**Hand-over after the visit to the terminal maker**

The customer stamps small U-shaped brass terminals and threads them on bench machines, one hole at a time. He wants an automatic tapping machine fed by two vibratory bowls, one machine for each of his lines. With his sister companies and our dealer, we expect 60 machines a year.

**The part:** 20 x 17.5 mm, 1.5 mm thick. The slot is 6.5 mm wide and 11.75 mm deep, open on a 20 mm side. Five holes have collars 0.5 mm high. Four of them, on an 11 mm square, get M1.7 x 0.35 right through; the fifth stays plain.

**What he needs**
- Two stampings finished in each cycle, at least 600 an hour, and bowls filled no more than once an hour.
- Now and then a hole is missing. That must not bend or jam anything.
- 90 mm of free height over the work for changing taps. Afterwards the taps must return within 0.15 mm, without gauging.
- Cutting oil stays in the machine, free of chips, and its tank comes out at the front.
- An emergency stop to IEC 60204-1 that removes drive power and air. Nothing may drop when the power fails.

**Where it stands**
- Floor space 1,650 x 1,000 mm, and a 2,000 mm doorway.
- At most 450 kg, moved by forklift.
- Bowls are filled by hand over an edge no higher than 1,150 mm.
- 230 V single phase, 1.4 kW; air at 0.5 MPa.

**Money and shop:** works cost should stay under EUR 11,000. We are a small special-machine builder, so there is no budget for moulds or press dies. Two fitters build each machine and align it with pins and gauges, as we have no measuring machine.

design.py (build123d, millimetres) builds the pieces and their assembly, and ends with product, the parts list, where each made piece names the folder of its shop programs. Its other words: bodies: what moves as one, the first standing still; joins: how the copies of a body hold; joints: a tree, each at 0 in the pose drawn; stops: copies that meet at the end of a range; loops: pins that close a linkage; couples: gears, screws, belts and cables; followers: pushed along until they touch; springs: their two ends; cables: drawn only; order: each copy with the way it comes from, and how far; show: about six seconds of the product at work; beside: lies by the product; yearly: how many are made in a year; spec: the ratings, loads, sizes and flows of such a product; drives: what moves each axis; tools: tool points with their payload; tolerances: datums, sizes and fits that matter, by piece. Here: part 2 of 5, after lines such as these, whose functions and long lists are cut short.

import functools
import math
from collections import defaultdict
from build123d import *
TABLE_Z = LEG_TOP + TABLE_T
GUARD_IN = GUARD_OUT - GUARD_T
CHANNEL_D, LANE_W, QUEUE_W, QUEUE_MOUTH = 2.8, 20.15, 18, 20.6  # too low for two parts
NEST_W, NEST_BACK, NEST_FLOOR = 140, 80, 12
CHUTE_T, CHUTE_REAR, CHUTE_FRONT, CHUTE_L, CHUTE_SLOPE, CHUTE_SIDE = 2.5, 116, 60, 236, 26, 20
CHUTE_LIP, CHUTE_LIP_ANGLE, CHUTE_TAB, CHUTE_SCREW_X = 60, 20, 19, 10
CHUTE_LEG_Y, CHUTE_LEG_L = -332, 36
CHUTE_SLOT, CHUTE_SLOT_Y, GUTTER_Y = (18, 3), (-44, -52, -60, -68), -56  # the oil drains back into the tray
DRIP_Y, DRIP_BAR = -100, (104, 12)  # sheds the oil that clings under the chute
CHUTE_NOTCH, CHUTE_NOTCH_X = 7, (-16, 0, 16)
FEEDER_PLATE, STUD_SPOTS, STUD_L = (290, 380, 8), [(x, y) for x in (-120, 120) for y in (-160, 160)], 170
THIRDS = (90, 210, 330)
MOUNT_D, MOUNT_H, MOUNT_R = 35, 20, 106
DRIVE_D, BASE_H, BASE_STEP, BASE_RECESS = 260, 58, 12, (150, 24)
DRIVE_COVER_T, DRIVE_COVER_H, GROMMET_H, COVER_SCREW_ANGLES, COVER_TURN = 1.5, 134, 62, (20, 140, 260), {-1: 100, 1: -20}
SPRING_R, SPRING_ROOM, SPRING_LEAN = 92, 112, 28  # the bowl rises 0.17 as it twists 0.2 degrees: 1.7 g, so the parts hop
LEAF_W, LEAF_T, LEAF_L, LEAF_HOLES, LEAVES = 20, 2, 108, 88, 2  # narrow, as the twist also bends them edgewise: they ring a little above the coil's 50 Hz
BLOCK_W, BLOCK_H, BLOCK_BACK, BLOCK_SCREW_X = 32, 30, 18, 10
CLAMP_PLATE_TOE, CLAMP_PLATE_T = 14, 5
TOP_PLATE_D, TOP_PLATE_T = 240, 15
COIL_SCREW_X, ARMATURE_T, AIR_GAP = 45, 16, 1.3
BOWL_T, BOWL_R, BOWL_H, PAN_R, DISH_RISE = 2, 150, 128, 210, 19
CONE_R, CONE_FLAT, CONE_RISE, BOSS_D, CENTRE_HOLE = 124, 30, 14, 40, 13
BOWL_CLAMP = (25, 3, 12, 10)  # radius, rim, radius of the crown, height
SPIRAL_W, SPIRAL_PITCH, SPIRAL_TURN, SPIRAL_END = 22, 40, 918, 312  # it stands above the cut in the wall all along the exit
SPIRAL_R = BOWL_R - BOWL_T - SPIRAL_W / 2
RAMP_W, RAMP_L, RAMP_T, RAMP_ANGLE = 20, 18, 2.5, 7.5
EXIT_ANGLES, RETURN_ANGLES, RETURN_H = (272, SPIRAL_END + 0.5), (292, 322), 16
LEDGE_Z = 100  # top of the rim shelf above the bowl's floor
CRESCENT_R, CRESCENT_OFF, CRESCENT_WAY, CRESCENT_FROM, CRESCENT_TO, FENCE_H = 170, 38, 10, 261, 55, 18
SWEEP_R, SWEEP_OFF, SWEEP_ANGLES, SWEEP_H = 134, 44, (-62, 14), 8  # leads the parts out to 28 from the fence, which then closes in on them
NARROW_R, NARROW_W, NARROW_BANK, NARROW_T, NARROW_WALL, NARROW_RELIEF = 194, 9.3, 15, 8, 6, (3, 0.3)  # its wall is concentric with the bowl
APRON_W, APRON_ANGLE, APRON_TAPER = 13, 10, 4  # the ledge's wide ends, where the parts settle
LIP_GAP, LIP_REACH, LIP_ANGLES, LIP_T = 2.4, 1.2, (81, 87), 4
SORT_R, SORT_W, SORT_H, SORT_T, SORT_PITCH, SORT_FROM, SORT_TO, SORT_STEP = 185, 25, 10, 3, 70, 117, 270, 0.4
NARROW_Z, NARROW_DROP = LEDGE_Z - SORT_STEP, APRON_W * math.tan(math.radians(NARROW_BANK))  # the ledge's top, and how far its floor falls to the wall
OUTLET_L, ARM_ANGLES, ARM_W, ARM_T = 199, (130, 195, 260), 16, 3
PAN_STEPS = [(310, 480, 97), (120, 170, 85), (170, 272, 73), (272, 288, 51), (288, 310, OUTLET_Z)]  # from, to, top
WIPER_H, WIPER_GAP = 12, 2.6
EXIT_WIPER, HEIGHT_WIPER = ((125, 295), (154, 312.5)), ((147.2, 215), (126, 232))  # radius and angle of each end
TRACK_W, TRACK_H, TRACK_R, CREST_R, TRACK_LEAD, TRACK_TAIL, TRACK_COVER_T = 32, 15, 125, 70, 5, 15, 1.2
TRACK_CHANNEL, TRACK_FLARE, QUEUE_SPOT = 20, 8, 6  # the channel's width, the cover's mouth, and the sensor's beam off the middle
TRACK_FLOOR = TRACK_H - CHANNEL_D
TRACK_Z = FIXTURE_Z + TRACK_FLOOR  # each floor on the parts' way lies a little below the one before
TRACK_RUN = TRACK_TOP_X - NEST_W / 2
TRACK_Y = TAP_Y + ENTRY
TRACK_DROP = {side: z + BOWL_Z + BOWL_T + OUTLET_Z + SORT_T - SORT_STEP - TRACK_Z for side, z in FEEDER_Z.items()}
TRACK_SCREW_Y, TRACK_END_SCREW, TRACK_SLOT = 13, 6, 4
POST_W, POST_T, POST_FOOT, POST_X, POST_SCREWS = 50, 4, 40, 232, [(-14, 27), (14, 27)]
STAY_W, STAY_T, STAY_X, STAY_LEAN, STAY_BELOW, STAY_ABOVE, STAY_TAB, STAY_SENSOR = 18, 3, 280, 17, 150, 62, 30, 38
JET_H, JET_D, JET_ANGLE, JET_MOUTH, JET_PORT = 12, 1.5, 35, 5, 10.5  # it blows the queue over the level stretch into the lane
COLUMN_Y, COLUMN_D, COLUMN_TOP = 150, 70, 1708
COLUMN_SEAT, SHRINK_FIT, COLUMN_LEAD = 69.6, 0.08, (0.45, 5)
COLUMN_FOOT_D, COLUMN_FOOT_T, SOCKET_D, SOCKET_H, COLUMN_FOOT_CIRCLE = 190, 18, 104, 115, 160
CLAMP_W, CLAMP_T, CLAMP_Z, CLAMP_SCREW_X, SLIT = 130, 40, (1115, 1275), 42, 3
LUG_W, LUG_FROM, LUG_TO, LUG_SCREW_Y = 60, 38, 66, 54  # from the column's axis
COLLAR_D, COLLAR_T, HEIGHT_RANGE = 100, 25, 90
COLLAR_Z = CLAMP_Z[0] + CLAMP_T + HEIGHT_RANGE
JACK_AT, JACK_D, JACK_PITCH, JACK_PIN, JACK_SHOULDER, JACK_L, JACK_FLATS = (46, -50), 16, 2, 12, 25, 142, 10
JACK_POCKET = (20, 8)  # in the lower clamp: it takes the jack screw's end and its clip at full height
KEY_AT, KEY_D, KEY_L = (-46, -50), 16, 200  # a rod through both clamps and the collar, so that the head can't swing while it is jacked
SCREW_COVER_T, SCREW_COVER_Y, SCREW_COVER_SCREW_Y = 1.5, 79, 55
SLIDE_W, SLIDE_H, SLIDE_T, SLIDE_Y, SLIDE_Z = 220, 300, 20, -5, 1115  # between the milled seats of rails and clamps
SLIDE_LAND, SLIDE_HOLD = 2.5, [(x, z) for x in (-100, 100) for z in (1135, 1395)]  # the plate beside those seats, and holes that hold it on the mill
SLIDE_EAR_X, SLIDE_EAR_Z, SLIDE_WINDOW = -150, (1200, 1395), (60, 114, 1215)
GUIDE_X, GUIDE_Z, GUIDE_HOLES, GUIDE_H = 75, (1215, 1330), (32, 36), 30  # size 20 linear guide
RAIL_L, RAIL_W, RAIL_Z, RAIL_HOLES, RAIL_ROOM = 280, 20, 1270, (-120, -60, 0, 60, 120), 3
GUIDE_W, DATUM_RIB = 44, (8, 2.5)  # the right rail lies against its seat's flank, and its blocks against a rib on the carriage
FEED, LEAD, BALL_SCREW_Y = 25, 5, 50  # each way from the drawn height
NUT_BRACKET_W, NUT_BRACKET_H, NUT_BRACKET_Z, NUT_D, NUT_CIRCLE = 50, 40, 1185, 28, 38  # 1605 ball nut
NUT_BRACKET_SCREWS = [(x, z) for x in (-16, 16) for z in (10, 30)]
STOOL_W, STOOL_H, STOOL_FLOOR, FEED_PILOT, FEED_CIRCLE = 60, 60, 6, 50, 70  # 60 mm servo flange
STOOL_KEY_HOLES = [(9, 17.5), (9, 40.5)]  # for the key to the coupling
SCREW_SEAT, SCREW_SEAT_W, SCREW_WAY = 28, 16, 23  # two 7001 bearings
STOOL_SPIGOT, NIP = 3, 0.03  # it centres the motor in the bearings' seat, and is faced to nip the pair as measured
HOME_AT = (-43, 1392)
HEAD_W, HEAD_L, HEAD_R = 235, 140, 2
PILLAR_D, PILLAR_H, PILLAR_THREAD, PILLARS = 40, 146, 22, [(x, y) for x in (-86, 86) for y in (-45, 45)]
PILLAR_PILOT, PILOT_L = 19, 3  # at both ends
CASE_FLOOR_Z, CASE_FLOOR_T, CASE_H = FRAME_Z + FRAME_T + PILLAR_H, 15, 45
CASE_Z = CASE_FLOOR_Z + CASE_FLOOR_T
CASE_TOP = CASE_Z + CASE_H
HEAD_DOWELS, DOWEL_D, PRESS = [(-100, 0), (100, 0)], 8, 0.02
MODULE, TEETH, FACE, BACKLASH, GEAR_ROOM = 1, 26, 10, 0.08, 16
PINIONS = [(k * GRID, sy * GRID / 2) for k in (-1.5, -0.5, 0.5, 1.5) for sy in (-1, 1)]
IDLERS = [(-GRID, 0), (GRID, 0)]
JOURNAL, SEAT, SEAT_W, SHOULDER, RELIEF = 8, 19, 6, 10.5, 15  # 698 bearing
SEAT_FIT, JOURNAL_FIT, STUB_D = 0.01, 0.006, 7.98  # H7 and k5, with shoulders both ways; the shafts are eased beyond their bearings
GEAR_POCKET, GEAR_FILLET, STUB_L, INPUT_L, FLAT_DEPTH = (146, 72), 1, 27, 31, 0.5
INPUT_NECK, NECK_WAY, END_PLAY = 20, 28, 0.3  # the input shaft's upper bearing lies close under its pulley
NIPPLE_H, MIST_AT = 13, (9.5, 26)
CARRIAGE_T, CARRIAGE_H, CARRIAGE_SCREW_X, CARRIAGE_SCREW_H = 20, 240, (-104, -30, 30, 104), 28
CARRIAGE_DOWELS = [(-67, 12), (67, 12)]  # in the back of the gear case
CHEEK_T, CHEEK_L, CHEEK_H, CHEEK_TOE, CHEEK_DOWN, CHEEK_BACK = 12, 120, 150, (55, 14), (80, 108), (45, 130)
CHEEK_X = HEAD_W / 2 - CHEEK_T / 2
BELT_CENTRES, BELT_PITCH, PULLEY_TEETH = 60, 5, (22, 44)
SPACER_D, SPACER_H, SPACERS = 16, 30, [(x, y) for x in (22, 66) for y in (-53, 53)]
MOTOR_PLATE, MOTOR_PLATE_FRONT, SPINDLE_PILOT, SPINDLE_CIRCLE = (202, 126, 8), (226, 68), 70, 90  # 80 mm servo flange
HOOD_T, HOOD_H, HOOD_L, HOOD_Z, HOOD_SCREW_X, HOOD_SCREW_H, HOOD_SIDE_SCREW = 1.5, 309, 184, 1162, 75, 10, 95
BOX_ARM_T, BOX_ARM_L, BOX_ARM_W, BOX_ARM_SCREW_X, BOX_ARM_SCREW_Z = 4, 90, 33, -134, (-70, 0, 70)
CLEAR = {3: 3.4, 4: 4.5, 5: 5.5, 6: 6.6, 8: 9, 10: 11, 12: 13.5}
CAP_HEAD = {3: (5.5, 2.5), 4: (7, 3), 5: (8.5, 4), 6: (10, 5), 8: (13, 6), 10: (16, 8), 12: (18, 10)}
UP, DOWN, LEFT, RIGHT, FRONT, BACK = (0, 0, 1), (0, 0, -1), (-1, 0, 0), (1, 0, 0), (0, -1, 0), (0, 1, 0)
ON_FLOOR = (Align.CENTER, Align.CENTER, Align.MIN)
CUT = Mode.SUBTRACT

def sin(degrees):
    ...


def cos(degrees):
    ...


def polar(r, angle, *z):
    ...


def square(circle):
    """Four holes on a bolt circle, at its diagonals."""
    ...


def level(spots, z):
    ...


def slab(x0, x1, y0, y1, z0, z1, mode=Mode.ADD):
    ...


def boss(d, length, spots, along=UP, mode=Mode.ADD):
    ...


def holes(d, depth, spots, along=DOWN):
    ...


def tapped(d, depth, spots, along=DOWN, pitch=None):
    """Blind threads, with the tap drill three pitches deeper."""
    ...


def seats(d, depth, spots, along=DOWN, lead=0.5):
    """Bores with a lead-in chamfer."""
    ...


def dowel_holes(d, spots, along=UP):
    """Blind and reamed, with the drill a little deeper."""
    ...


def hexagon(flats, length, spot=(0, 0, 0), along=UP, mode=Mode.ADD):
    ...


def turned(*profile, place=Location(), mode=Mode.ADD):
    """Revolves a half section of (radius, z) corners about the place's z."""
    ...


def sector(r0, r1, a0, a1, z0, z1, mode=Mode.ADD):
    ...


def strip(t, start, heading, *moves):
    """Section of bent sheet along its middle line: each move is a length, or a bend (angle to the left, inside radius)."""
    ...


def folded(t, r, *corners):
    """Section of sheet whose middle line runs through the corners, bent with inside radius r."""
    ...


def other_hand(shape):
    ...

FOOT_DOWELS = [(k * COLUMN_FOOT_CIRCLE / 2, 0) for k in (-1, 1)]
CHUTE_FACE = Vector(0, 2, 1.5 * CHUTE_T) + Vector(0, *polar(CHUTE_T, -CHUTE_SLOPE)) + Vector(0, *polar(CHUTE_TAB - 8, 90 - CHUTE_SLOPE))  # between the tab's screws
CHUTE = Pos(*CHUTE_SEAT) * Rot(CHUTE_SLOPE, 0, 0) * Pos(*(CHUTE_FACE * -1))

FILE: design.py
def make_chute():
    """Lies along -y from its rear edge, its floor's middle plane on z = 0."""
    with BuildPart() as part:
        m, rear, front = CHUTE_T / 2, CHUTE_REAR / 2, CHUTE_FRONT / 2
        with BuildSketch():
            Polygon((-rear, 0), (-front, -CHUTE_L), (front, -CHUTE_L), (rear, 0), align=None)
        extrude(amount=m, both=True)
        extrude(Plane.YZ * strip(CHUTE_T, (0, 0), 0, 2, (90 - CHUTE_SLOPE, CHUTE_T), CHUTE_TAB), rear, both=True)
        extrude(Plane.YZ * strip(CHUTE_T, (-CHUTE_L, 0), 180, 2, (CHUTE_LIP_ANGLE, CHUTE_T), CHUTE_LIP), front, both=True)
        fillet(part.edges().filter_by(lambda e: abs(e.length - CHUTE_T) < 0.01).sort_by(Axis.Y)[:2], 6)
        for side in (-1, 1):
            edge = Vector(side * (front - rear), -CHUTE_L)
            outward = Vector(-side * edge.Y, side * edge.X).normalized()
            across = Plane(Vector(side * rear, 0) + edge / 2, outward, outward.cross(Vector(UP)))
            extrude(across * strip(CHUTE_T, (-1, 0), 0, 1, (90, CHUTE_T), CHUTE_SIDE), edge.length / 2 - 3, both=True)
            with Locations(across.location * Pos(-14, -m, side * (edge.length / 2 + GUTTER_Y))):  # the gutter is cut through, bend and all
                Box(20, 12, CHUTE_SLOT[1], align=(Align.MIN, Align.MIN, Align.CENTER), mode=CUT)
        holes(CLEAR[4], CHUTE_T, [CHUTE_FACE + Vector(k * CHUTE_SCREW_X, 0, 0) for k in (-1, 1)], (0, cos(CHUTE_SLOPE), -sin(CHUTE_SLOPE)))
        pitch = CHUTE_SLOT[0] + 6
        with BuildSketch():
            for row, y in enumerate(CHUTE_SLOT_Y):
                with Locations((0, y)), GridLocations(pitch, 0, 4 - row % 2, 1):
                    SlotOverall(*CHUTE_SLOT)
        extrude(amount=m, both=True, mode=CUT)
        lip = Vector(0, -CHUTE_L - 2, -1.5 * CHUTE_T) + Vector(0, *polar(1.5 * CHUTE_T, 90 + CHUTE_LIP_ANGLE)) + Vector(0, *polar(CHUTE_LIP, 180 + CHUTE_LIP_ANGLE))
        normal = Vector(0, *polar(1, 90 + CHUTE_LIP_ANGLE))
        holes(CHUTE_NOTCH, CHUTE_T, [lip + normal * m + Vector(x, 0, 0) for x in CHUTE_NOTCH_X], -normal)
    return part.part


def make_chute_leg():
    """A fin under the chute that stands on the table."""
    with BuildPart() as part:
        rear = (CHUTE * Pos(0, 0, -CHUTE_T / 2)).position
        height = lambda y: rear.Z - TABLE_Z - (rear.Y - CHUTE_LEG_Y - y) * sin(CHUTE_SLOPE) / cos(CHUTE_SLOPE)
        with BuildSketch(Plane.YZ):
            Polygon((0, 0), (CHUTE_LEG_L / 2, 0), (CHUTE_LEG_L, height(CHUTE_LEG_L)), (0, height(0)), align=None)
        extrude(amount=CHUTE_T / 2, both=True)
    return part.part


def make_drip_bar():
    with BuildPart() as part:
        Box(*DRIP_BAR, CHUTE_T)
    return part.part


# ---------------------------------------------------------------- gravity tracks; x outward from the nest, y up from its channel


def track_slope(side):
    """Angle and length of the straight between a track's two arcs."""
    radii = TRACK_R + CREST_R
    run, rise = TRACK_RUN - TRACK_LEAD - TRACK_TAIL, radii - TRACK_DROP[side]
    straight = math.sqrt(run**2 + rise**2 - radii**2)
    return math.degrees(math.atan2(radii, straight) - math.atan2(rise, run)), straight


def track_band(side, low, high, flare=0):
    """The section between two heights above the channel's floor; a flared one leaves the upper arc early."""
    angle, straight = track_slope(side)
    return strip(high - low, (0, (low + high) / 2), 0, TRACK_TAIL, (angle, TRACK_R - high), straight, (flare - angle, CREST_R + low), TRACK_LEAD + CREST_R * sin(flare))


def on_slope(side, share, height):
    angle, straight = track_slope(side)
    return Vector(TRACK_TAIL, TRACK_R) + Vector(*polar(TRACK_R - height, angle - 90)) + Vector(*polar(straight * share, angle))


def over_slope(side, x, height):
    """The point that lies x from the machine's middle and so high above the floor of the track's straight."""
    low, high = (on_slope(side, share, height) for share in (0, 1))
    return low + (high - low) * ((x - NEST_W / 2 - low.X) / (high.X - low.X))


def post_bolt(side):
    return over_slope(side, POST_X, -TRACK_FLOOR / 2)


def stay_bolt(side):
    return over_slope(side, STAY_X, -TRACK_FLOOR / 2)


def stay_foot(side):
    return side * (GUARD_IN - STAY_T), TRACK_Y - TRACK_W / 2 - STAY_TAB + 9, TRACK_Z + stay_bolt(side).Y - STAY_BELOW


def cover_screws(side, height):
    return [on_slope(side, share, height) + Vector(0, 0, k * TRACK_SCREW_Y) for share in (0.15, 0.8) for k in (-1, 1)]


def queue_spot(side, height):
    """The queue sensor's beam meets the parts' closed edge on the steep straight, where none rests unless the track is full."""
    return over_slope(side, STAY_X - STAY_SENSOR * sin(STAY_LEAN), height) + Vector(0, 0, side * QUEUE_SPOT)


def track(side):
    with BuildPart() as part:
        extrude(track_band(side, -TRACK_FLOOR, CHANNEL_D), TRACK_W / 2, both=True)
        extrude(track_band(side, 0, CHANNEL_D + 1), TRACK_CHANNEL / 2, both=True, mode=CUT)
        holes(CLEAR[4], TRACK_W, [spot + Vector(0, 0, TRACK_W / 2) for spot in (post_bolt(side), stay_bolt(side))])
        tapped(3, 7, cover_screws(side, CHANNEL_D), polar(1, track_slope(side)[0] - 90, 0))
        holes(CLEAR[3], TRACK_H, [(TRACK_END_SCREW, CHANNEL_D, k * TRACK_SCREW_Y) for k in (-1, 1)], FRONT)
        holes(5, 2 * TRACK_H, [queue_spot(side, 2)], FRONT)  # with no part there, the queue sensor sees nothing
    return part.part


def track_cover(side):
    with BuildPart() as part:
        top, angle = CHANNEL_D + TRACK_COVER_T, track_slope(side)[0]
        extrude(track_band(side, CHANNEL_D, top, TRACK_FLARE), TRACK_W / 2, both=True)
        holes(CLEAR[3], TRACK_COVER_T, cover_screws(side, top), polar(1, angle - 90, 0))
        holes(CLEAR[3], TRACK_COVER_T, [(TRACK_END_SCREW, top, k * TRACK_SCREW_Y) for k in (-1, 1)], FRONT)
        with BuildSketch(Plane(on_slope(side, 0.44, top), polar(1, angle, 0), polar(1, angle - 90, 0))):
            SlotOverall(0.78 * track_slope(side)[1], 6)  # to see and free the queue
        extrude(amount=TRACK_COVER_T, mode=CUT)
        holes(6, TRACK_COVER_T, [queue_spot(side, top)], polar(1, angle - 90, 0))  # the queue sensor looks through
        slab(0, JET_MOUTH + 2, CHANNEL_D, top, -JET_D, JET_D, CUT)  # the jet blows through
    return part.part


def make_left_track():
    return track(-1)


def make_right_track():
    return track(1)


def make_left_track_cover():
    return track_cover(-1)


def make_right_track_cover():
    return track_cover(1)


def make_jet_block():
    """Stands on the cover of the track's level tail; x runs outward from the nest."""
    with BuildPart() as part:
        slab(0, TRACK_TAIL, -TRACK_W / 2, TRACK_W / 2, 0, JET_H)
        holes(CLEAR[3], JET_H, [(TRACK_END_SCREW, k * TRACK_SCREW_Y, JET_H) for k in (-1, 1)])
        tapped(5, 6, [(JET_PORT, 0, JET_H)])
        way = Vector(cos(JET_ANGLE), 0, sin(JET_ANGLE))
        holes(JET_D, 2 + (JET_PORT - JET_MOUTH) / cos(JET_ANGLE), [Vector(JET_MOUTH, 0, 0) - way * 2], way)
    return part.part


def make_jet_valve():
    with BuildPart() as part:
        turned((1, -4), (2.5, -4), (2.5, 0), (4.5, 0), (4.5, 16), (1.5, 16), (1.5, 19), (3, 19), (3, 23), (0, 23), (0, 10), (1, 10))
        boss(9, 16, [(0, 0, 9)], BACK)
    return part.part


def track_post(side):
    with BuildPart() as part:
        m, bolt_z, slope = POST_T / 2, TRACK_Z + post_bolt(side).Y - TABLE_Z, track_slope(side)[0]
        extrude(Plane.YZ * folded(POST_T, POST_T, (POST_FOOT, m), (m, m), (m, bolt_z + 15)), POST_W / 2, both=True)
        with Locations(Pos(0, 0, bolt_z + 10) * Rot(0, -side * slope, 0)):
            Box(2 * POST_W, 4 * POST_T, POST_W, align=ON_FLOOR, mode=CUT)
        with BuildSketch(Plane.XZ), Locations((0, bolt_z)):
            SlotCenterToCenter(TRACK_SLOT, CLEAR[4], rotation=90)
        extrude(amount=-POST_T, mode=CUT)
        holes(CLEAR[6], POST_T, level(POST_SCREWS, POST_T))
    return part.part


def make_left_track_post():
    return track_post(-1)


def make_right_track_post():
    return track_post(1)


def make_right_stay():
    """Its origin is the bolt through the track; the strip lies in front of y = 0."""
    with BuildPart() as part:
        m, wall = STAY_T / 2, GUARD_IN - STAY_X
        with BuildSketch(Plane.XZ):
            length = STAY_ABOVE - STAY_W / 2 + STAY_BELOW / cos(STAY_LEAN)
            with Locations(polar(STAY_ABOVE - STAY_W / 2 - length / 2, 90 + STAY_LEAN)):
                Rectangle(length, STAY_W, rotation=90 + STAY_LEAN)
            with Locations(polar(STAY_ABOVE - STAY_W / 2, 90 + STAY_LEAN)):
                Circle(STAY_W / 2)
            SlotCenterToCenter(TRACK_SLOT, CLEAR[4], rotation=90, mode=CUT)
            slant = [(wall - 28, -STAY_BELOW - 12), (wall - 2 * STAY_T - 2, -STAY_BELOW - 12), (wall - 2 * STAY_T - 2, 12 - STAY_BELOW), (wall - 28, 12 - STAY_BELOW)]
            Polygon(*slant, align=None)
        extrude(amount=STAY_T)
        slab(wall - 2 * STAY_T - 2, wall, -STAY_T, 0, -STAY_BELOW - 20, 20 - STAY_BELOW, CUT)
        extrude(Plane.XY.offset(-STAY_BELOW) * folded(STAY_T, STAY_T, (wall - 20, -m), (wall - m, -m), (wall - m, -STAY_TAB)), 12, both=True)
        holes(CLEAR[4], STAY_T, [(-STAY_SENSOR * sin(STAY_LEAN), 0, STAY_SENSOR * cos(STAY_LEAN))], FRONT)
        holes(CLEAR[5], STAY_T, [(wall, 9 - STAY_TAB, -STAY_BELOW)], LEFT)
    return part.part


def make_left_stay():
    return other_hand(make_right_stay())


def make_queue_sensor():
    with BuildPart() as part:
        slab(-6, 6, 0, 22, -14, 12)
        boss(6, 4, [(0, TRACK_W / 2 - QUEUE_SPOT, -14)], DOWN)
        holes(4, 9, [(0, 0, 0)], BACK)
    return part.part


# ---------------------------------------------------------------- bowl feeders


def make_feeder_plate():
    with BuildPart() as part:
        w, length, t = FEEDER_PLATE
        with BuildSketch():
            RectangleRounded(w, length, 5)
        extrude(amount=-t)
        holes(CLEAR[12], t, level(STUD_SPOTS, 0))
        holes(CLEAR[8], t, [polar(MOUNT_R, a, 0) for a in THIRDS])
    return part.part


def make_rubber_mount():
    with BuildPart() as part:
        turned((0, -20), (4, -20), (4, 0), (MOUNT_D / 2, 0), (MOUNT_D / 2, MOUNT_H), (4, MOUNT_H), (4, MOUNT_H + 12), (0, MOUNT_H + 12))
    return part.part


BLOCK_SCREWS = [polar(SPRING_R + k * BLOCK_SCREW_X, a) for a in THIRDS for k in (-1, 1)]
COIL_SCREWS = [(k * COIL_SCREW_X, 0) for k in (-1, 1)]
COVER_IN = DRIVE_D / 2 - DRIVE_COVER_T
SPIGOT_R = COVER_IN - 0.3


def make_feeder_base():
    with BuildPart() as part:
        r, step, (recess_d, recess_h) = DRIVE_D / 2, BASE_H - BASE_STEP, BASE_RECESS
        turned((0, recess_h), (recess_d / 2 - 4, recess_h), (recess_d / 2, 0), (r - 4, 0), (r, 4), (r, step), (SPIGOT_R, step), (SPIGOT_R, BASE_H - 1), (SPIGOT_R - 1, BASE_H), (0, BASE_H))
        fillet(part.edges().filter_by(GeomType.CIRCLE).sort_by(SortBy.RADIUS)[0], 6)
        tapped(8, 14, [polar(MOUNT_R, a, 0) for a in THIRDS], UP)
        tapped(6, 14, level(BLOCK_SCREWS + COIL_SCREWS, BASE_H))
        for a in COVER_SCREW_ANGLES:
            tapped(4, 9, [polar(COVER_IN, a + COVER_TURN[1], BASE_H - BASE_STEP / 2)], polar(-1, a + COVER_TURN[1], 0))
    return part.part


def make_drive_cover():
    """Its seam lies on +x and its grommet on -x."""
    with BuildPart() as part:
        sector(COVER_IN, DRIVE_D / 2, 0.05, 359.95, 0, DRIVE_COVER_H)
        for a in COVER_SCREW_ANGLES:
            holes(CLEAR[4], 4, [polar(COVER_IN - 1, a, BASE_STEP / 2)], polar(1, a, 0))
        holes(12, 4, [(1 - COVER_IN, 0, GROMMET_H)], LEFT)
    return part.part


def make_grommet():
    with BuildPart() as part:
        turned((3.5, -2), (6.6, -2), (6.6, -0.2), (6, -0.2), (6, DRIVE_COVER_T), (9, DRIVE_COVER_T), (8, 5), (3.5, 5))
    return part.part


PACK_T = LEAVES * LEAF_T
LEAF_WAY = Vector(0, -sin(SPRING_LEAN), cos(SPRING_LEAN))
LEAF_NORMAL = Vector(0, cos(SPRING_LEAN), sin(SPRING_LEAN))


def block_face(z):
    return ((SPRING_ROOM / 2 - z) * sin(SPRING_LEAN) - PACK_T / 2) / cos(SPRING_LEAN)


def make_spring_block():
    """Stands on z = 0, below the middle of its leaf pack; the pack lies on its slanted face."""
    with BuildPart() as part:
        with BuildSketch(Plane.YZ):
            Polygon((-BLOCK_BACK, 0), (block_face(0), 0), (block_face(BLOCK_H), BLOCK_H), (-BLOCK_BACK, BLOCK_H), align=None)
        extrude(amount=BLOCK_W / 2, both=True)
        holes(CLEAR[6], BLOCK_H, [(k * BLOCK_SCREW_X, 0, BLOCK_H) for k in (-1, 1)])
        tapped(8, 13, [Vector(0, 0, SPRING_ROOM / 2) - LEAF_WAY * LEAF_HOLES / 2 - LEAF_NORMAL * PACK_T / 2], -LEAF_NORMAL)
    return part.part


def make_leaf_spring():
    with BuildPart() as part:
        with BuildSketch():
            RectangleRounded(LEAF_W, LEAF_L, 2)
            with GridLocations(0, LEAF_HOLES, 1, 2):
                Circle(CLEAR[8] / 2, mode=CUT)
        extrude(amount=LEAF_T)
    return part.part


def make_leaf_clamp():
    """Its heel stands on the plate that carries the block, so that it can't turn with the screw."""
    with BuildPart() as part:
        heel = (SPRING_ROOM + PACK_T * sin(SPRING_LEAN)) / 2 / cos(SPRING_LEAN) - LEAF_HOLES / 2 - 0.02
        slab(-LEAF_W / 2, LEAF_W / 2, -CLAMP_PLATE_TOE, heel, 0, CLAMP_PLATE_T)
        fillet(part.edges().filter_by(Axis.Z).group_by(Axis.Y)[0], 2)
        Hole(CLEAR[8] / 2)
    return part.part


def make_top_plate():
    with BuildPart() as part:
        Cylinder(TOP_PLATE_D / 2, TOP_PLATE_T, align=ON_FLOOR)
        holes(6, TOP_PLATE_T, level(BLOCK_SCREWS + COIL_SCREWS, TOP_PLATE_T))
        Hole(6)
    return part.part


COIL_H = SPRING_ROOM - ARMATURE_T - AIR_GAP


def make_feeder_coil():
    with BuildPart() as part:
        slab(-54, 54, -22, 22, 0, 8)
        slab(-36, 36, -18, 18, 8, COIL_H)
        with BuildSketch(Plane.XY.offset(36)):
            RectangleRounded(52, 70, 10)
        extrude(amount=48)
        holes(CLEAR[6], 8, level(COIL_SCREWS, 8))
    return part.part


def make_armature():
    with BuildPart() as part:
        slab(-54, 54, -18, 18, 0, 8)
        slab(-36, 36, -18, 18, 8, ARMATURE_T)
        holes(CLEAR[6], 8, level(COIL_SCREWS, 8))
    return part.part


def spun(*inside):
    """A shell of the bowl's sheet under a line of (radius, z) corners, which lies on the mandrel."""
    corners = [Vector(*p) for p in inside]
    normals = [Vector((b - a).Y, -(b - a).X).normalized() for a, b in zip(corners, corners[1:])]
    mitres = [normals[0], *[(a + b) / (1 + a.dot(b)) for a, b in zip(normals, normals[1:])], normals[-1]]
    turned(*inside, *reversed([((p + n * BOWL_T).X, (p + n * BOWL_T).Y) for p, n in zip(corners, mitres)]))


DISH_LINE = [(CENTRE_HOLE / 2, 0), (BOWL_R + 1, 0), (PAN_R - BOWL_T - 0.7, DISH_RISE)]
CONE_LINE = [(CENTRE_HOLE / 2, 0), (CONE_FLAT, 0), (CONE_R, CONE_RISE)]


def make_pan_dish():
    with BuildPart() as part:
        spun(*DISH_LINE)
    return part.part


def make_bowl_cone():
    with BuildPart() as part:
        spun(*CONE_LINE)
    return part.part


def make_bowl_boss():
    with BuildPart() as part:
        Cylinder(BOSS_D / 2, CONE_RISE, align=ON_FLOOR)
        Hole(CENTRE_HOLE / 2)
    return part.part


def make_bowl_clamp():
    with BuildPart() as part:
        r, rim, crown, high = BOWL_CLAMP
        turned((CENTRE_HOLE / 2, 0), (r, 0), (r, rim), (crown, high), (CENTRE_HOLE / 2, high))
    return part.part


def make_left_bowl_wall():
    with BuildPart() as part:
        sector(BOWL_R - BOWL_T, BOWL_R, 90.05, 449.95, 0, BOWL_H)
        sector(BOWL_R - 5, BOWL_R + 5, *EXIT_ANGLES, LEDGE_Z, BOWL_H, CUT)
        sector(BOWL_R - 5, BOWL_R + 5, EXIT_ANGLES[1], 380, LEDGE_Z + FENCE_H, BOWL_H, CUT)
        sector(BOWL_R - 5, BOWL_R + 5, *RETURN_ANGLES, 0, RETURN_H, CUT)  # rejected parts come back in here
    return part.part


def make_left_pan_wall():
    with BuildPart() as part:
        seam = PAN_STEPS[0][0]
        sector(PAN_R - BOWL_T, PAN_R, seam + 0.04, seam + 359.96, DISH_RISE - BOWL_T, PAN_STEPS[0][2])
        for a0, a1, top in PAN_STEPS[1:]:
            sector(PAN_R - 5, PAN_R + 5, a0, a1, top, BOWL_H, CUT)
    return part.part


def wound(section, r, pitch, angle):
    """Sweeps a section (x toward the axis, y up) anticlockwise from +x, rising by the pitch."""
    path = Helix(abs(pitch), abs(pitch) * angle / 360, r, mode=Mode.PRIVATE)
    if pitch < 0:
        path = path.mirror(Plane.XY)
    sweep(Plane(path @ 0, LEFT, BACK) * section, path, is_frenet=True)


def channel():
    with BuildSketch() as section:
        Rectangle(SORT_W, SORT_H, align=(Align.CENTER, Align.MIN))
        with Locations((0, SORT_T)):
            Rectangle(SORT_W - 2 * SORT_T, SORT_H, align=(Align.CENTER, Align.MIN), mode=CUT)
    return section.sketch.face()


def make_left_spiral():
    with BuildPart() as part:
        wound(Face.make_rect(SPIRAL_W, BOWL_T), SPIRAL_R, SPIRAL_PITCH, SPIRAL_TURN)
    return part.part


def make_left_sorting_track():
    with BuildPart() as part:
        wound(channel(), SORT_R, -SORT_PITCH, SORT_TO - SORT_FROM)
    return part.part


def make_right_bowl_wall():
    return other_hand(make_left_bowl_wall())


def make_right_pan_wall():
    return other_hand(make_left_pan_wall())


def make_right_spiral():
    return other_hand(make_left_spiral())


def make_right_sorting_track():
    return other_hand(make_left_sorting_track())


def make_outlet_rail():
    with BuildPart() as part:
        extrude(channel(), OUTLET_L, dir=UP)
    return part.part


def make_rim_shelf():
    with BuildPart() as part:
        with BuildSketch():
            with Locations(polar(CRESCENT_OFF, CRESCENT_WAY)):
                Circle(CRESCENT_R)
            Circle(BOWL_R, mode=CUT)
            Polygon((0, 0), *[polar(2 * PAN_R, a) for a in (CRESCENT_TO, 160, CRESCENT_FROM)], align=None, mode=CUT)
        extrude(amount=BOWL_T / 2, both=True)
    return part.part


FENCE_ANGLES = (-109, 64)  # about the shelf's own centre


def make_rim_fence():
    with BuildPart() as part:
        sector(CRESCENT_R - BOWL_T, CRESCENT_R, *FENCE_ANGLES, -FENCE_H / 2, FENCE_H / 2)
    return part.part


def make_shelf_guide():
    with BuildPart() as part:
        sector(SWEEP_R - BOWL_T, SWEEP_R, *SWEEP_ANGLES, -SWEEP_H / 2, SWEEP_H / 2)
    return part.part


NARROW_MIDDLE, NARROW_HALF = (CRESCENT_TO + SORT_FROM) / 2, (SORT_FROM - CRESCENT_TO) / 2 - 0.01


def make_sorting_ledge():
    """Lies about +x from the bowl's axis, its highest edge on z = 0."""
    with BuildPart() as part:
        (relief_w, relief_h), inner, outer = NARROW_RELIEF, NARROW_R - APRON_W, NARROW_R + NARROW_WALL
        groove, bed, top = NARROW_R - relief_w, -NARROW_DROP - relief_h, LIP_GAP - NARROW_DROP
        corners = [(inner, 0), (groove, -NARROW_DROP * (1 - relief_w / APRON_W)), (groove, bed), (NARROW_R, bed), (NARROW_R, top), (outer, top), (outer, -NARROW_T), (inner, -NARROW_T)]
        revolve(Face(Wire.make_polygon([polar(r, -NARROW_HALF, z) for r, z in corners])), Axis.Z, 2 * NARROW_HALF)
        wide = NARROW_HALF - APRON_ANGLE
        with BuildSketch():
            with BuildLine():
                edge = ThreePointArc(*[polar(NARROW_R - NARROW_W, k * (wide - APRON_TAPER)) for k in (-1, 0, 1)])
                Polyline(edge @ 1, polar(inner, wide), (0, 0), polar(inner, -wide), edge @ 0)
            make_face()
        extrude(amount=NARROW_T, dir=DOWN, mode=CUT)
    return part.part


def make_ledge_lip():
    with BuildPart() as part:
        back, lip, outer = NARROW_R + 0.3, NARROW_R - LIP_REACH, NARROW_R + NARROW_WALL
        arc = lambda r, a, b: ThreePointArc(polar(r, a), polar(r, (a + b) / 2), polar(r, b))
        with BuildSketch():
            with BuildLine():
                arcs = [arc(back, CRESCENT_TO + 0.1, LIP_ANGLES[0]), arc(lip, LIP_ANGLES[1], SORT_FROM - 0.1), arc(outer, SORT_FROM - 0.1, CRESCENT_TO + 0.1)]
                for k in range(3):
                    Line(arcs[k - 1] @ 1, arcs[k] @ 0)
            make_face()
        extrude(amount=LIP_T / 2, both=True)
    return part.part


def make_track_arm():
    with BuildPart() as part:
        slab(BOWL_R, SORT_R + SORT_W / 2, -ARM_W / 2, ARM_W / 2, -ARM_T, 0)
    return part.part


def make_spiral_ramp():
    """Leads the parts from the bowl's floor up onto the spiral; its thin edge lies on y = 0."""
    with BuildPart() as part:
        with BuildSketch(Plane.YZ):
            Polygon((0, 0), (RAMP_L, 0), (RAMP_L, RAMP_L * sin(RAMP_ANGLE) / cos(RAMP_ANGLE)), align=None)
        extrude(amount=RAMP_W / 2, both=True)
    return part.part


def spiral_top(angle):
    return BOWL_T + SPIRAL_PITCH * (angle - SPIRAL_END + SPIRAL_TURN) / 360


def wiper(ends, toe=0):
    """A blade across the spiral's last turn, whose lower edge rises with it; the toe reaches down to the rim shelf."""
    with BuildPart() as part:
        length, rise = math.dist(*[polar(*end) for end in ends]), spiral_top(ends[1][1]) - spiral_top(ends[0][1])
        foot = LEDGE_Z - spiral_top(ends[0][1]) - 0.1
        lower = [(length - toe, rise * (1 - toe / length)), (length - toe, foot), (length, foot)] if toe else [(length, rise)]
        with BuildSketch():
            Polygon((0, 0), *lower, (length, WIPER_H), (0, WIPER_H), align=None)
        extrude(amount=BOWL_T / 2, both=True)
    return part.part


def make_exit_wiper():
    return wiper(EXIT_WIPER, 6.5)


def make_height_wiper():
    return wiper(HEIGHT_WIPER)


# ---------------------------------------------------------------- column and slide

SLIDE_BACK = SLIDE_Y + SLIDE_T
CLAMP_FRONT = SLIDE_BACK - COLUMN_Y
SCREW_ON_CLAMP = BALL_SCREW_Y - COLUMN_Y
CLAMP_TOP = CLAMP_Z[1] + CLAMP_T
COLUMN_BORE = COLUMN_D + 0.06
SEAT_Z = CLAMP_TOP - STOOL_SPIGOT - SCREW_SEAT_W
JACK_RISE = CLAMP_Z[1] - COLLAR_Z - COLLAR_T


def make_column():
    with BuildPart() as part:
        seat, r, top = COLUMN_SEAT / 2, COLUMN_D / 2, COLUMN_TOP - TABLE_Z
        turned((0, 0), (seat, 0), (seat, SOCKET_H), (r, SOCKET_H), (r, top - COLUMN_LEAD[1]), (r - COLUMN_LEAD[0], top), (0, top))
        tapped(8, 16, [(0, 0, COLUMN_TOP - TABLE_Z)])
    return part.part

def make_column_foot():
    """Screwed to the table, it guides drill and reamer for the table's dowel holes; the two stay a pair."""
    with BuildPart() as part:
        r, flange, socket = (COLUMN_SEAT - SHRINK_FIT) / 2, COLUMN_FOOT_D / 2, SOCKET_D / 2
        turned((r, 0), (flange, 0), (flange, COLUMN_FOOT_T), (socket + 3, COLUMN_FOOT_T), (socket, SOCKET_H), (r + 1, SOCKET_H), (r, SOCKET_H - 1))
        fillet(part.edges().filter_by(GeomType.CIRCLE).filter_by(lambda e: abs(e.radius - socket - 3) < 0.01), 8)
        holes(CLEAR[10], COLUMN_FOOT_T, level(square(COLUMN_FOOT_CIRCLE), COLUMN_FOOT_T))
        holes(DOWEL_D + PRESS, COLUMN_FOOT_T, level(FOOT_DOWELS, COLUMN_FOOT_T))
    return part.part


def make_lifting_eye():
    """It bears 140 kg: the column with the tapping unit, not the whole machine."""
    with BuildPart() as part:
        turned((0, -13), (4, -13), (4, 0), (10, 0), (8, 6), (0, 6))
        with Locations(Pos(0, 0, 18.5) * Rot(90, 0, 0)):
            Torus(14, 4)
    return part.part


def slit_clamp(thickness, key_fit=PRESS):
    """The bores for column and key rod, the slit behind the column, and the screw across it, which is tightened to 45 N m."""
    for z, way in ((thickness, DOWN), (0, UP)):
        seats(COLUMN_BORE, thickness, [(0, 0, z)], way, 1)
        seats(KEY_D + key_fit, thickness, [(*KEY_AT, z)], way)
    slab(-SLIT / 2, SLIT / 2, 0, LUG_TO, 0, thickness, CUT)
    holes(CLEAR[10], LUG_W / 2, [(LUG_W / 2, LUG_SCREW_Y, thickness / 2)], LEFT)
    holes(10, LUG_W / 2, [(-LUG_W / 2, LUG_SCREW_Y, thickness / 2)], RIGHT)


def clamp_block(key_fit):
    half = [(CLAMP_W / 2, CLAMP_FRONT), (CLAMP_W / 2, 15), (LUG_W / 2, LUG_FROM), (LUG_W / 2, LUG_TO)]
    with BuildSketch() as outline:
        Polygon(*half, *[(-x, y) for x, y in reversed(half)], align=None)
        fillet(outline.vertices().filter_by_position(Axis.Y, 0, LUG_FROM), 12)
    extrude(outline.sketch, CLAMP_T)
    slit_clamp(CLAMP_T, key_fit)
    for k in (-1, 1):
        tapped(10, 22, [(k * CLAMP_SCREW_X, CLAMP_FRONT, CLAMP_T / 2)], BACK)
        tapped(4, 9, [(k * CLAMP_W / 2, SCREW_COVER_SCREW_Y - COLUMN_Y, CLAMP_T / 2)], (-k, 0, 0))


def make_lower_clamp():
    with BuildPart() as part:
        clamp_block(PRESS)
        holes(*JACK_POCKET, [(*JACK_AT, CLAMP_T)])
    return part.part


def make_upper_clamp():
    with BuildPart() as part:
        clamp_block(-PRESS)
        seats(SCREW_SEAT + SEAT_FIT, CLAMP_TOP - SEAT_Z, [(0, SCREW_ON_CLAMP, CLAMP_T)])
        holes(SCREW_WAY, CLAMP_T, [(0, SCREW_ON_CLAMP, CLAMP_T)])
        tapped(5, 14, [(x, SCREW_ON_CLAMP + y, CLAMP_T) for x, y in square(FEED_CIRCLE)])
        holes(JACK_D, CLAMP_T, [(*JACK_AT, CLAMP_T)])
    return part.part


def make_column_collar():
    with BuildPart() as part:
        with BuildSketch() as outline:
            Circle(COLLAR_D / 2)
            Rectangle(LUG_W, LUG_TO, align=(Align.CENTER, Align.MIN))
            for x, y in (JACK_AT, KEY_AT):
                SlotCenterPoint((x / 2, y / 2), (x, y), 30)
            fillet(outline.vertices().filter_by(lambda v: abs(math.hypot(v.X, v.Y) - COLLAR_D / 2) < 0.01 and abs(v.Y) > 1), 8)
        extrude(amount=COLLAR_T)
        slit_clamp(COLLAR_T)
        seats(JACK_PIN, COLLAR_T, [(*JACK_AT, COLLAR_T)])
    return part.part


def make_key_rod():
    with BuildPart() as part:
        Cylinder(KEY_D / 2, KEY_L, align=ON_FLOOR)
        chamfer(part.edges().filter_by(GeomType.CIRCLE), 1)
    return part.part


CLAMP_PITCH = CLAMP_Z[1] - CLAMP_Z[0]


def make_screw_cover():
    """One of two halves that shut in ball screw and nut between the clamps; z = 0 lies midway between these."""
    with BuildPart() as part:
        t, x, y, front = SCREW_COVER_T, (CLAMP_W + SCREW_COVER_T) / 2, SCREW_COVER_Y, SLIDE_BACK + SLIDE_LAND + 0.5
        extrude(folded(t, t, (x, front), (x, y), (0.5, y)), (CLAMP_PITCH - CLAMP_T) / 2 - 1, both=True)
        slab(CLAMP_W / 2, CLAMP_W / 2 + t, front, y - 4 * t, -CLAMP_PITCH / 2 - 10, CLAMP_PITCH / 2 + 10)
        holes(CLEAR[4], t, [(CLAMP_W / 2, SCREW_COVER_SCREW_Y, k * CLAMP_PITCH / 2) for k in (-1, 1)], RIGHT)
    return part.part


JACK_GROOVE = (9, 1.3)  # for a DIN 6799 clip


def make_jack_screw():
    """Its shoulder stands on z = 0."""
    with BuildPart() as part:
        pin, r, top, under = JACK_PIN / 2 - 0.03, JACK_D / 2, JACK_RISE + JACK_L, -COLLAR_T - 0.1
        groove, gap = JACK_GROOVE[0] / 2, under - JACK_GROOVE[1]
        turned((0, gap - 4), (pin - 0.5, gap - 4), (pin, gap - 3.5), (pin, gap), (groove, gap), (groove, under), (pin, under), (pin, 0),
               (JACK_SHOULDER / 2, 0), (JACK_SHOULDER / 2, JACK_RISE), (r - 1.5, JACK_RISE), (r - 1.5, JACK_RISE + 4), (r, JACK_RISE + 4),
               (r, top - 1.5), (r - 1.5, top), (r - 1.5, top + 15.5), (r - 2, top + 16), (0, top + 16))
        for k in (-1, 1):
            slab(k * JACK_FLATS / 2, k * r, -r, r, top + 4, top + 16, CUT)
    return part.part


def make_jack_clip():
    with BuildPart() as part:
        with BuildSketch():
            Circle(9.25)
            Circle(JACK_GROOVE[0] / 2, mode=CUT)
            Polygon((0, -3.5), (10, -4.6), (10, 4.6), (0, 3.5), align=None, mode=CUT)
        extrude(amount=1.1)
    return part.part


RAIL_SCREWS = [(k * GUIDE_X, RAIL_Z + z) for k in (-1, 1) for z in RAIL_HOLES]
CLAMP_SCREWS = [(k * CLAMP_SCREW_X, z + CLAMP_T / 2) for z in CLAMP_Z for k in (-1, 1)]
BOX_ARM_Z = sum(SLIDE_EAR_Z) / 2
SLIDE_FACE = SLIDE_Y - SLIDE_LAND
RAIL_SEATS = [(-GUIDE_X - RAIL_W / 2 - RAIL_ROOM, -GUIDE_X + RAIL_W / 2 + RAIL_ROOM), (GUIDE_X - RAIL_W / 2 - RAIL_ROOM, GUIDE_X + RAIL_W / 2)]
CLAMP_GROOVE = CLAMP_W + 2 * PRESS  # it lines up the bores of both clamps


def slide_blank():
    """Lies flat: x across, y up from its lower edge, the rails' seats on z = 0."""
    with BuildPart() as part:
        with BuildSketch(Plane.XY.offset(SLIDE_LAND)):
            Rectangle(SLIDE_W, SLIDE_H, align=(Align.CENTER, Align.MIN))
            with Locations((0, SLIDE_EAR_Z[0] - SLIDE_Z)):
                Rectangle(-SLIDE_EAR_X, SLIDE_EAR_Z[1] - SLIDE_EAR_Z[0], align=(Align.MAX, Align.MIN))
            with Locations((0, SLIDE_WINDOW[2] - SLIDE_Z)):
                RectangleRounded(*SLIDE_WINDOW[:2], 6, mode=CUT)
        extrude(amount=-SLIDE_T - 2 * SLIDE_LAND)
    return part.part


def make_slide_base():
    with BuildPart() as part:
        spots, through = lambda given, top=SLIDE_LAND: [(x, z - SLIDE_Z, top) for x, z in given], SLIDE_T + 2 * SLIDE_LAND
        add(slide_blank())
        for left, right in RAIL_SEATS:
            slab(left, right, 0, SLIDE_H, 0, SLIDE_LAND, CUT)
        slab(-CLAMP_GROOVE / 2, CLAMP_GROOVE / 2, 0, SLIDE_H, -SLIDE_T - SLIDE_LAND, -SLIDE_T, CUT)
        tapped(5, 12, spots(RAIL_SCREWS, 0))
        holes(CLEAR[10], through, spots(CLAMP_SCREWS))
        holes(CLEAR[8], through, spots([HOME_AT]))
        holes(CLEAR[6], through, spots(SLIDE_HOLD))
        holes(6, through, spots([(BOX_ARM_SCREW_X, BOX_ARM_Z + z) for z in BOX_ARM_SCREW_Z]))
    return part.part


def make_guide_rail():
    with BuildPart() as part:
        half = [(10, 0), (10, 6), (7.5, 8.5), (7.5, 11), (10, 13.5), (10, 16), (8.5, 17.5)]
        with BuildSketch(Plane.XZ):
            Polygon(*half, *[(-x, z) for x, z in reversed(half)], align=None)
        extrude(amount=RAIL_L / 2, both=True)
        with Locations(*[(0, y, 17.5) for y in RAIL_HOLES]):
            CounterBoreHole(3, 4.75, 8.5)
    return part.part


GUIDE_BLOCK_HOLES = [(sx * GUIDE_HOLES[0] / 2, sy * GUIDE_HOLES[1] / 2) for sx in (-1, 1) for sy in (-1, 1)]


def make_guide_block():
    with BuildPart() as part:
        slab(-GUIDE_W / 2, GUIDE_W / 2, -25, 25, 4.6, GUIDE_H)
        slab(-21, 21, -38.5, 38.5, 4.6, GUIDE_H - 1)
        half = [(10.03, 0), (10.03, 6.02), (7.53, 8.52), (7.53, 10.98), (10.03, 13.48), (10.03, 17.6)]
        with BuildSketch(Plane.XZ):
            Polygon(*half, *[(-x, z) for x, z in reversed(half)], align=None)
        extrude(amount=40, both=True, mode=CUT)
        holes(5, 6, level(GUIDE_BLOCK_HOLES, GUIDE_H))
    return part.part


CARRIAGE_BACK = SLIDE_Y - GUIDE_H
NUT_SCREWS = square(NUT_CIRCLE)
NUT_Z = NUT_BRACKET_Z + NUT_BRACKET_H


def make_nut_bracket():
    with BuildPart() as part:
        front = CARRIAGE_BACK - BALL_SCREW_Y
        slab(-NUT_BRACKET_W / 2, NUT_BRACKET_W / 2, front, 26, 0, NUT_BRACKET_H)
        seats(NUT_D, NUT_BRACKET_H, [(0, 0, NUT_BRACKET_H)])
        tapped(5, 12, level(NUT_SCREWS, NUT_BRACKET_H))
        tapped(6, 14, [(x, front, z) for x, z in NUT_BRACKET_SCREWS], BACK)
    return part.part


def make_ball_nut():
    with BuildPart() as part:
        turned((8.05, -32), (NUT_D / 2 - 0.02, -32), (NUT_D / 2 - 0.02, 0), (24, 0), (24, 10), (8.05, 10))
        for k in (-1, 1):
            slab(k * 20, k * 25, -25, 25, 0, 10, CUT)
        holes(CLEAR[5], 10, level(NUT_SCREWS, 10))
    return part.part


def make_ball_screw():
    """Its shoulder under the bearings lies on z = 0."""
    with BuildPart() as part:
        track = [corner for z in range(-131, -25, LEAD) for corner in ((8, z), (6.7, z + 1), (6.7, z + 2), (8, z + 3))]
        turned((0, -135), (7, -135), (8, -134), *track, (8, 0), (6, 0), (6, 26), (5, 26), (5, 45), (0, 45))
    return part.part


def make_bearing_locknut():
    with BuildPart() as part:
        turned((6, 0), (8.3, 0), (8.3, 1.5), (10.5, 1.5), (10.5, 8), (6, 8))
        with PolarLocations(10.5, 4), Locations((0, 0, 5)):
            Box(3, 3, 7, mode=CUT)
    return part.part


def make_coupling():
    with BuildPart() as part:
        turned((5, 0), (15, 0), (15, 11), (13, 11), (13, 23), (15, 23), (15, 34), (7, 34), (7, 17), (5, 17))
        holes(5.5, 6, [(15, 9, z) for z in (5.5, 28.5)], LEFT)
    return part.part


def make_motor_stool():
    with BuildPart() as part:
        Box(STOOL_W, STOOL_W, STOOL_H, align=ON_FLOOR)
        seats(FEED_PILOT, STOOL_H - STOOL_FLOOR, [(0, 0, STOOL_H)])
        boss(SCREW_SEAT - PRESS, STOOL_SPIGOT + NIP, [(0, 0, 0)], DOWN)
        Hole(SCREW_WAY / 2)
        holes(CLEAR[5], STOOL_H, level(square(FEED_CIRCLE), STOOL_H))
        holes(10, STOOL_W / 2, [(STOOL_W / 2, y, z) for y, z in STOOL_KEY_HOLES], LEFT)
    return part.part


def servo(flange, length, pilot, circle, screw, shaft):
    """A servo's case, standing on its flange, with the power and encoder plugs on +y."""
    with BuildPart() as part:
        with BuildSketch() as section:
            RectangleRounded(flange, flange, 4)
        extrude(amount=length - 26)
        with BuildSketch(Plane.XY.offset(8)), PolarLocations(circle / 2 + 5, 4, 45):
            SlotCenterToCenter(10, CAP_HEAD[screw][0] + 3)
        extrude(amount=length, mode=CUT)
        boss(flange - 6, 26, [(0, 0, length - 26)])
        boss(pilot - 0.04, 3, [(0, 0, 0)], DOWN)
        holes(CLEAR[screw], 8, level(square(circle), 8))
        holes(shaft + 0.1, 43, [(0, 0, -3)], UP)
        for z in (length - 46, length - 14):
            slab(-9, 9, flange / 2 - 6, flange / 2 + 13, z - 8, z + 8)
    return part.part


FEED_MOTOR_L, SPINDLE_MOTOR_L = 115, 135


def make_feed_motor():
    return servo(STOOL_W, FEED_MOTOR_L, FEED_PILOT, FEED_CIRCLE, 5, 14)


def make_spindle_motor():
    return servo(80, SPINDLE_MOTOR_L, SPINDLE_PILOT, SPINDLE_CIRCLE, 5, 19)


def make_feed_rotor():
    with BuildPart() as part:
        boss(14, 69.9, [(0, 0, -30)])
    return part.part


def make_spindle_rotor():
    with BuildPart() as part:
        boss(19, 74.9, [(0, 0, -35)])
        slab(-10, 10, -10, -8.5, -35, -8, CUT)
    return part.part


def make_home_sensor():
    with BuildPart() as part:
        turned((0, -30), (3, -30), (3, -26), (4, -26), (4, GUIDE_H - 0.8), (0, GUIDE_H - 0.8))
    return part.part


# ---------------------------------------------------------------- tapping head; x and y from the middle of the taps

HEAD_BACK = HEAD_L / 2
GEARS = PINIONS + IDLERS + [(0, 0)]
CHEEK_SPOTS = [(k * CHEEK_X, HEAD_BACK - y) for k in (-1, 1) for y in CHEEK_DOWN]
HOOD_SCREW_Z = HOOD_Z + HOOD_SCREW_H
RIB_X = GUIDE_X - GUIDE_W / 2
CARRIAGE_SPOTS = {
    8: [(x, CASE_Z + CARRIAGE_SCREW_H) for x in CARRIAGE_SCREW_X],
    6: [(k * CHEEK_X, CASE_TOP + z) for k in (-1, 1) for z in CHEEK_BACK] + [(x, NUT_BRACKET_Z + z) for x, z in NUT_BRACKET_SCREWS],
    5: [(k * GUIDE_X + x, z + y) for k in (-1, 1) for z in GUIDE_Z for x, y in GUIDE_BLOCK_HOLES],
}


def make_carriage():
    """Lies flat: x across, y up from its lower edge, its back on z = 0."""
    with BuildPart() as part:
        slab(-HEAD_W / 2, HEAD_W / 2, 0, CARRIAGE_H, 0, CARRIAGE_T)
        slab(RIB_X - DATUM_RIB[0], RIB_X, 0, CARRIAGE_H, -DATUM_RIB[1], 0)
        holes(DOWEL_D + PRESS, CARRIAGE_T, level(CARRIAGE_DOWELS, CARRIAGE_T))
        for d, spots in CARRIAGE_SPOTS.items():
            holes(CLEAR[d], CARRIAGE_T, [(x, z - CASE_Z, CARRIAGE_T) for x, z in spots])
    return part.part


def make_head_cheek():
    """Lies flat: x forward from the carriage, y up from the gear case."""
    with BuildPart() as part:
        toe_l, toe_h = CHEEK_TOE
        with BuildSketch() as outline:
            Polygon((0, 0), (CHEEK_L, 0), (CHEEK_L, toe_h), (CHEEK_L - toe_l, toe_h), (22, CHEEK_H), (0, CHEEK_H), align=None)
            fillet(outline.vertices().sort_by_distance((CHEEK_L - toe_l, toe_h, 0))[0], 8)
        extrude(amount=CHEEK_T / 2, both=True)
        holes(CLEAR[6], toe_h, [(x, toe_h, 0) for x in CHEEK_DOWN], FRONT)
        tapped(6, 12, [(0, y, 0) for y in CHEEK_BACK], RIGHT)
    return part.part


def make_gear_case():
    with BuildPart() as part:
        Box(HEAD_W, HEAD_L, CASE_H, align=ON_FLOOR)
        fillet(part.edges().filter_by(Axis.Z), HEAD_R)
        with BuildSketch():
            RectangleRounded(*GEAR_POCKET, 12)
        extrude(amount=GEAR_ROOM, mode=CUT)
        seats(SEAT + SEAT_FIT, SEAT_W + END_PLAY, level(PINIONS + IDLERS, GEAR_ROOM), UP)
        holes(NECK_WAY, INPUT_NECK, [(0, 0, GEAR_ROOM)], UP)
        seats(SEAT + SEAT_FIT, SEAT_W + END_PLAY, [(0, 0, GEAR_ROOM + INPUT_NECK)], UP)
        holes(RELIEF, SEAT_W + 1, level(PINIONS + IDLERS, GEAR_ROOM) + [(0, 0, GEAR_ROOM + INPUT_NECK)], UP)
        holes(JOURNAL + 1, CASE_H, [(0, 0, CASE_H)])
        holes(CLEAR[8], CASE_H, level(PILLARS, CASE_H))
        dowel_holes(DOWEL_D + PRESS, level(HEAD_DOWELS, 0))
        dowel_holes(DOWEL_D - PRESS, [(x, HEAD_BACK, z) for x, z in CARRIAGE_DOWELS], FRONT)
        tapped(6, 14, level(SPACERS + CHEEK_SPOTS, CASE_H))
        tapped(8, 18, [(x, HEAD_BACK, CARRIAGE_SCREW_H) for x in CARRIAGE_SCREW_X], FRONT)
        tapped(4, 9, [(k * HOOD_SCREW_X, -HEAD_BACK, HOOD_SCREW_Z - CASE_Z) for k in (-1, 1)], BACK)
        for k in (-1, 1):
            tapped(4, 9, [(k * HEAD_W / 2, HOOD_SIDE_SCREW - HEAD_BACK, HOOD_SCREW_Z - CASE_Z)], (-k, 0, 0))
        holes(6, 9, [(0, -HEAD_BACK, NIPPLE_H)], BACK)
        holes(5, HEAD_BACK - GEAR_POCKET[1] / 2, [(0, -HEAD_BACK, NIPPLE_H)], BACK)  # grease way
    return part.part


def make_case_floor():
    with BuildPart() as part:
        Box(HEAD_W, HEAD_L, CASE_FLOOR_T, align=ON_FLOOR)
        fillet(part.edges().filter_by(Axis.Z), HEAD_R)
        seats(SEAT + SEAT_FIT, SEAT_W, level(GEARS, CASE_FLOOR_T))
        seats(PILLAR_PILOT + SEAT_FIT, PILOT_L + 0.5, level(PILLARS, 0), UP)
        holes(RELIEF, SEAT_W + 1.5, level(GEARS, CASE_FLOOR_T))
        holes(JOURNAL + 1, CASE_FLOOR_T, level(PINIONS, CASE_FLOOR_T))
        holes(CLEAR[8], CASE_FLOOR_T, level(PILLARS, CASE_FLOOR_T))
        seats(DOWEL_D - PRESS, CASE_FLOOR_T, level(HEAD_DOWELS, CASE_FLOOR_T))
    return part.part


@functools.cache
def gear_outline():
    """Involute teeth at 20 degrees, one of them on +x."""
    pitch = MODULE * TEETH / 2
    base, root, tip = pitch * cos(20), pitch - 1.25 * MODULE, pitch + MODULE
    involute = lambda r: math.degrees(math.tan(math.acos(base / r)) - math.acos(base / r))
    half = lambda r: math.degrees((math.pi * MODULE / 2 - BACKLASH) / 2 / pitch) + involute(pitch) - involute(max(r, base))
    edges = []
    for k in range(TEETH):
        spot = lambda r, way, step=0: polar(r, (k + step) * 360 / TEETH + way * half(r))
        edges += [
            Edge.make_line(spot(root, -1), spot(base, -1)),
            Edge.make_three_point_arc(spot(base, -1), spot(pitch, -1), spot(tip, -1)),
            Edge.make_three_point_arc(spot(tip, -1), spot(tip, 0), spot(tip, 1)),
            Edge.make_three_point_arc(spot(tip, 1), spot(pitch, 1), spot(base, 1)),
            Edge.make_line(spot(base, 1), spot(root, 1)),
            Edge.make_three_point_arc(spot(root, 1), spot(root, 0, 0.5), spot(root, -1, 1)),
        ]
    return Face(Wire(edges))


GEAR_FROM = (GEAR_ROOM - FACE) / 2


def gear_line(below, above, neck=0):
    """Half section of a gear's shaft, from its lower end up; its lower shoulder lies on z = 0."""
    r, upper = (JOURNAL + JOURNAL_FIT) / 2, GEAR_ROOM + neck

    def journal(shoulder, stub, way):
        seat = shoulder + way * SEAT_W
        end, tip = seat + way * stub, STUB_D / 2 if stub else r
        return [(SHOULDER / 2, shoulder), (r, shoulder), *[(r, seat), (tip, seat)] * bool(stub), (tip, end - way * 0.4), (tip - 0.4, end)]

    return journal(0, below, -1)[::-1] + journal(upper, above, 1)


def gear_shaft(below, above, neck=0):
    line = gear_line(below, above, neck)
    turned((0, line[0][1]), *line, (0, line[-1][1]))
    extrude(Pos(0, 0, GEAR_FROM) * gear_outline(), FACE, dir=UP)
    roots = edges().filter_by(GeomType.CIRCLE).filter_by(lambda e: abs(e.radius - SHOULDER / 2) < 0.01 and 1 < e.arc_center.Z < GEAR_ROOM - 1)
    fillet(roots, GEAR_FILLET)


STUB_FLAT = (-SEAT_W - STUB_L, -SEAT_W - STUB_L + 15)
INPUT_TOP = GEAR_ROOM + INPUT_NECK + SEAT_W + INPUT_L
INPUT_FLAT = (INPUT_TOP - 27, INPUT_TOP)


def make_pinion():
    with BuildPart() as part:
        gear_shaft(STUB_L, 0)
        slab(-JOURNAL, JOURNAL, -JOURNAL, FLAT_DEPTH - JOURNAL / 2, *STUB_FLAT, CUT)
    return part.part


def make_idler():
    with BuildPart() as part:
        gear_shaft(0, 0)
    return part.part


def make_input_shaft():
    with BuildPart() as part:
        gear_shaft(0, INPUT_L, INPUT_NECK)
        slab(-JOURNAL, JOURNAL, -JOURNAL, FLAT_DEPTH - JOURNAL / 2, *INPUT_FLAT, CUT)
    return part.part


def make_grease_nipple():
    with BuildPart() as part:
        turned((0, -6), (3, -6), (3, 0), (2.2, 0), (2.2, 7), (3.2, 8.5), (3.2, 10), (2, 12), (0, 12))
        hexagon(8, 4)
    return part.part


PULLEY_Z, PULLEY_SCREW_H, BELT_Z, BELT_W = CASE_TOP + 2, 4, 10, 15
pulley_r = lambda teeth: teeth * BELT_PITCH / (2 * math.pi) - 0.57


def pulley(teeth, bore):
    with BuildPart() as part:
        r, hub = pulley_r(teeth), bore / 2 + 6
        turned((bore / 2, 0), (hub, 0), (hub, 8), (r + 2.5, 8), (r + 2.5, 9.5), (r, 9.5), (r, 25.5), (r + 2.5, 25.5), (r + 2.5, 27), (bore / 2, 27))
        with Locations((0, 0, 9.5)), PolarLocations(r - 0.6, teeth):
            Cylinder(1.5, 16, align=ON_FLOOR, mode=CUT)
        holes(4, hub, [(0, 0, PULLEY_SCREW_H)], FRONT)
    return part.part


def make_motor_pulley():
    return pulley(PULLEY_TEETH[0], 19)


def make_input_pulley():
    return pulley(PULLEY_TEETH[1], JOURNAL)


def make_toothed_belt():
    with BuildPart() as part:
        small, large = (pulley_r(teeth) for teeth in PULLEY_TEETH)
        lean = math.degrees(math.acos((large - small) / BELT_CENTRES))
        with BuildSketch():
            for grow, mode in ((1.7, Mode.ADD), (0.02, CUT)):
                big = [polar(large + grow, a) for a in (lean, 180, -lean)]
                little = [(BELT_CENTRES + x, y) for x, y in (polar(small + grow, a) for a in (-lean, 0, lean))]
                add(Face(Wire([Edge.make_three_point_arc(*big), Edge.make_line(big[2], little[0]), Edge.make_three_point_arc(*little), Edge.make_line(little[2], big[0])])), mode=mode)
        extrude(amount=BELT_W)
    return part.part


def make_motor_spacer():
    with BuildPart() as part:
        Cylinder(SPACER_D / 2, SPACER_H, align=ON_FLOOR)
        chamfer(part.edges().filter_by(GeomType.CIRCLE), 0.5)
        Hole(CLEAR[6] / 2)
    return part.part
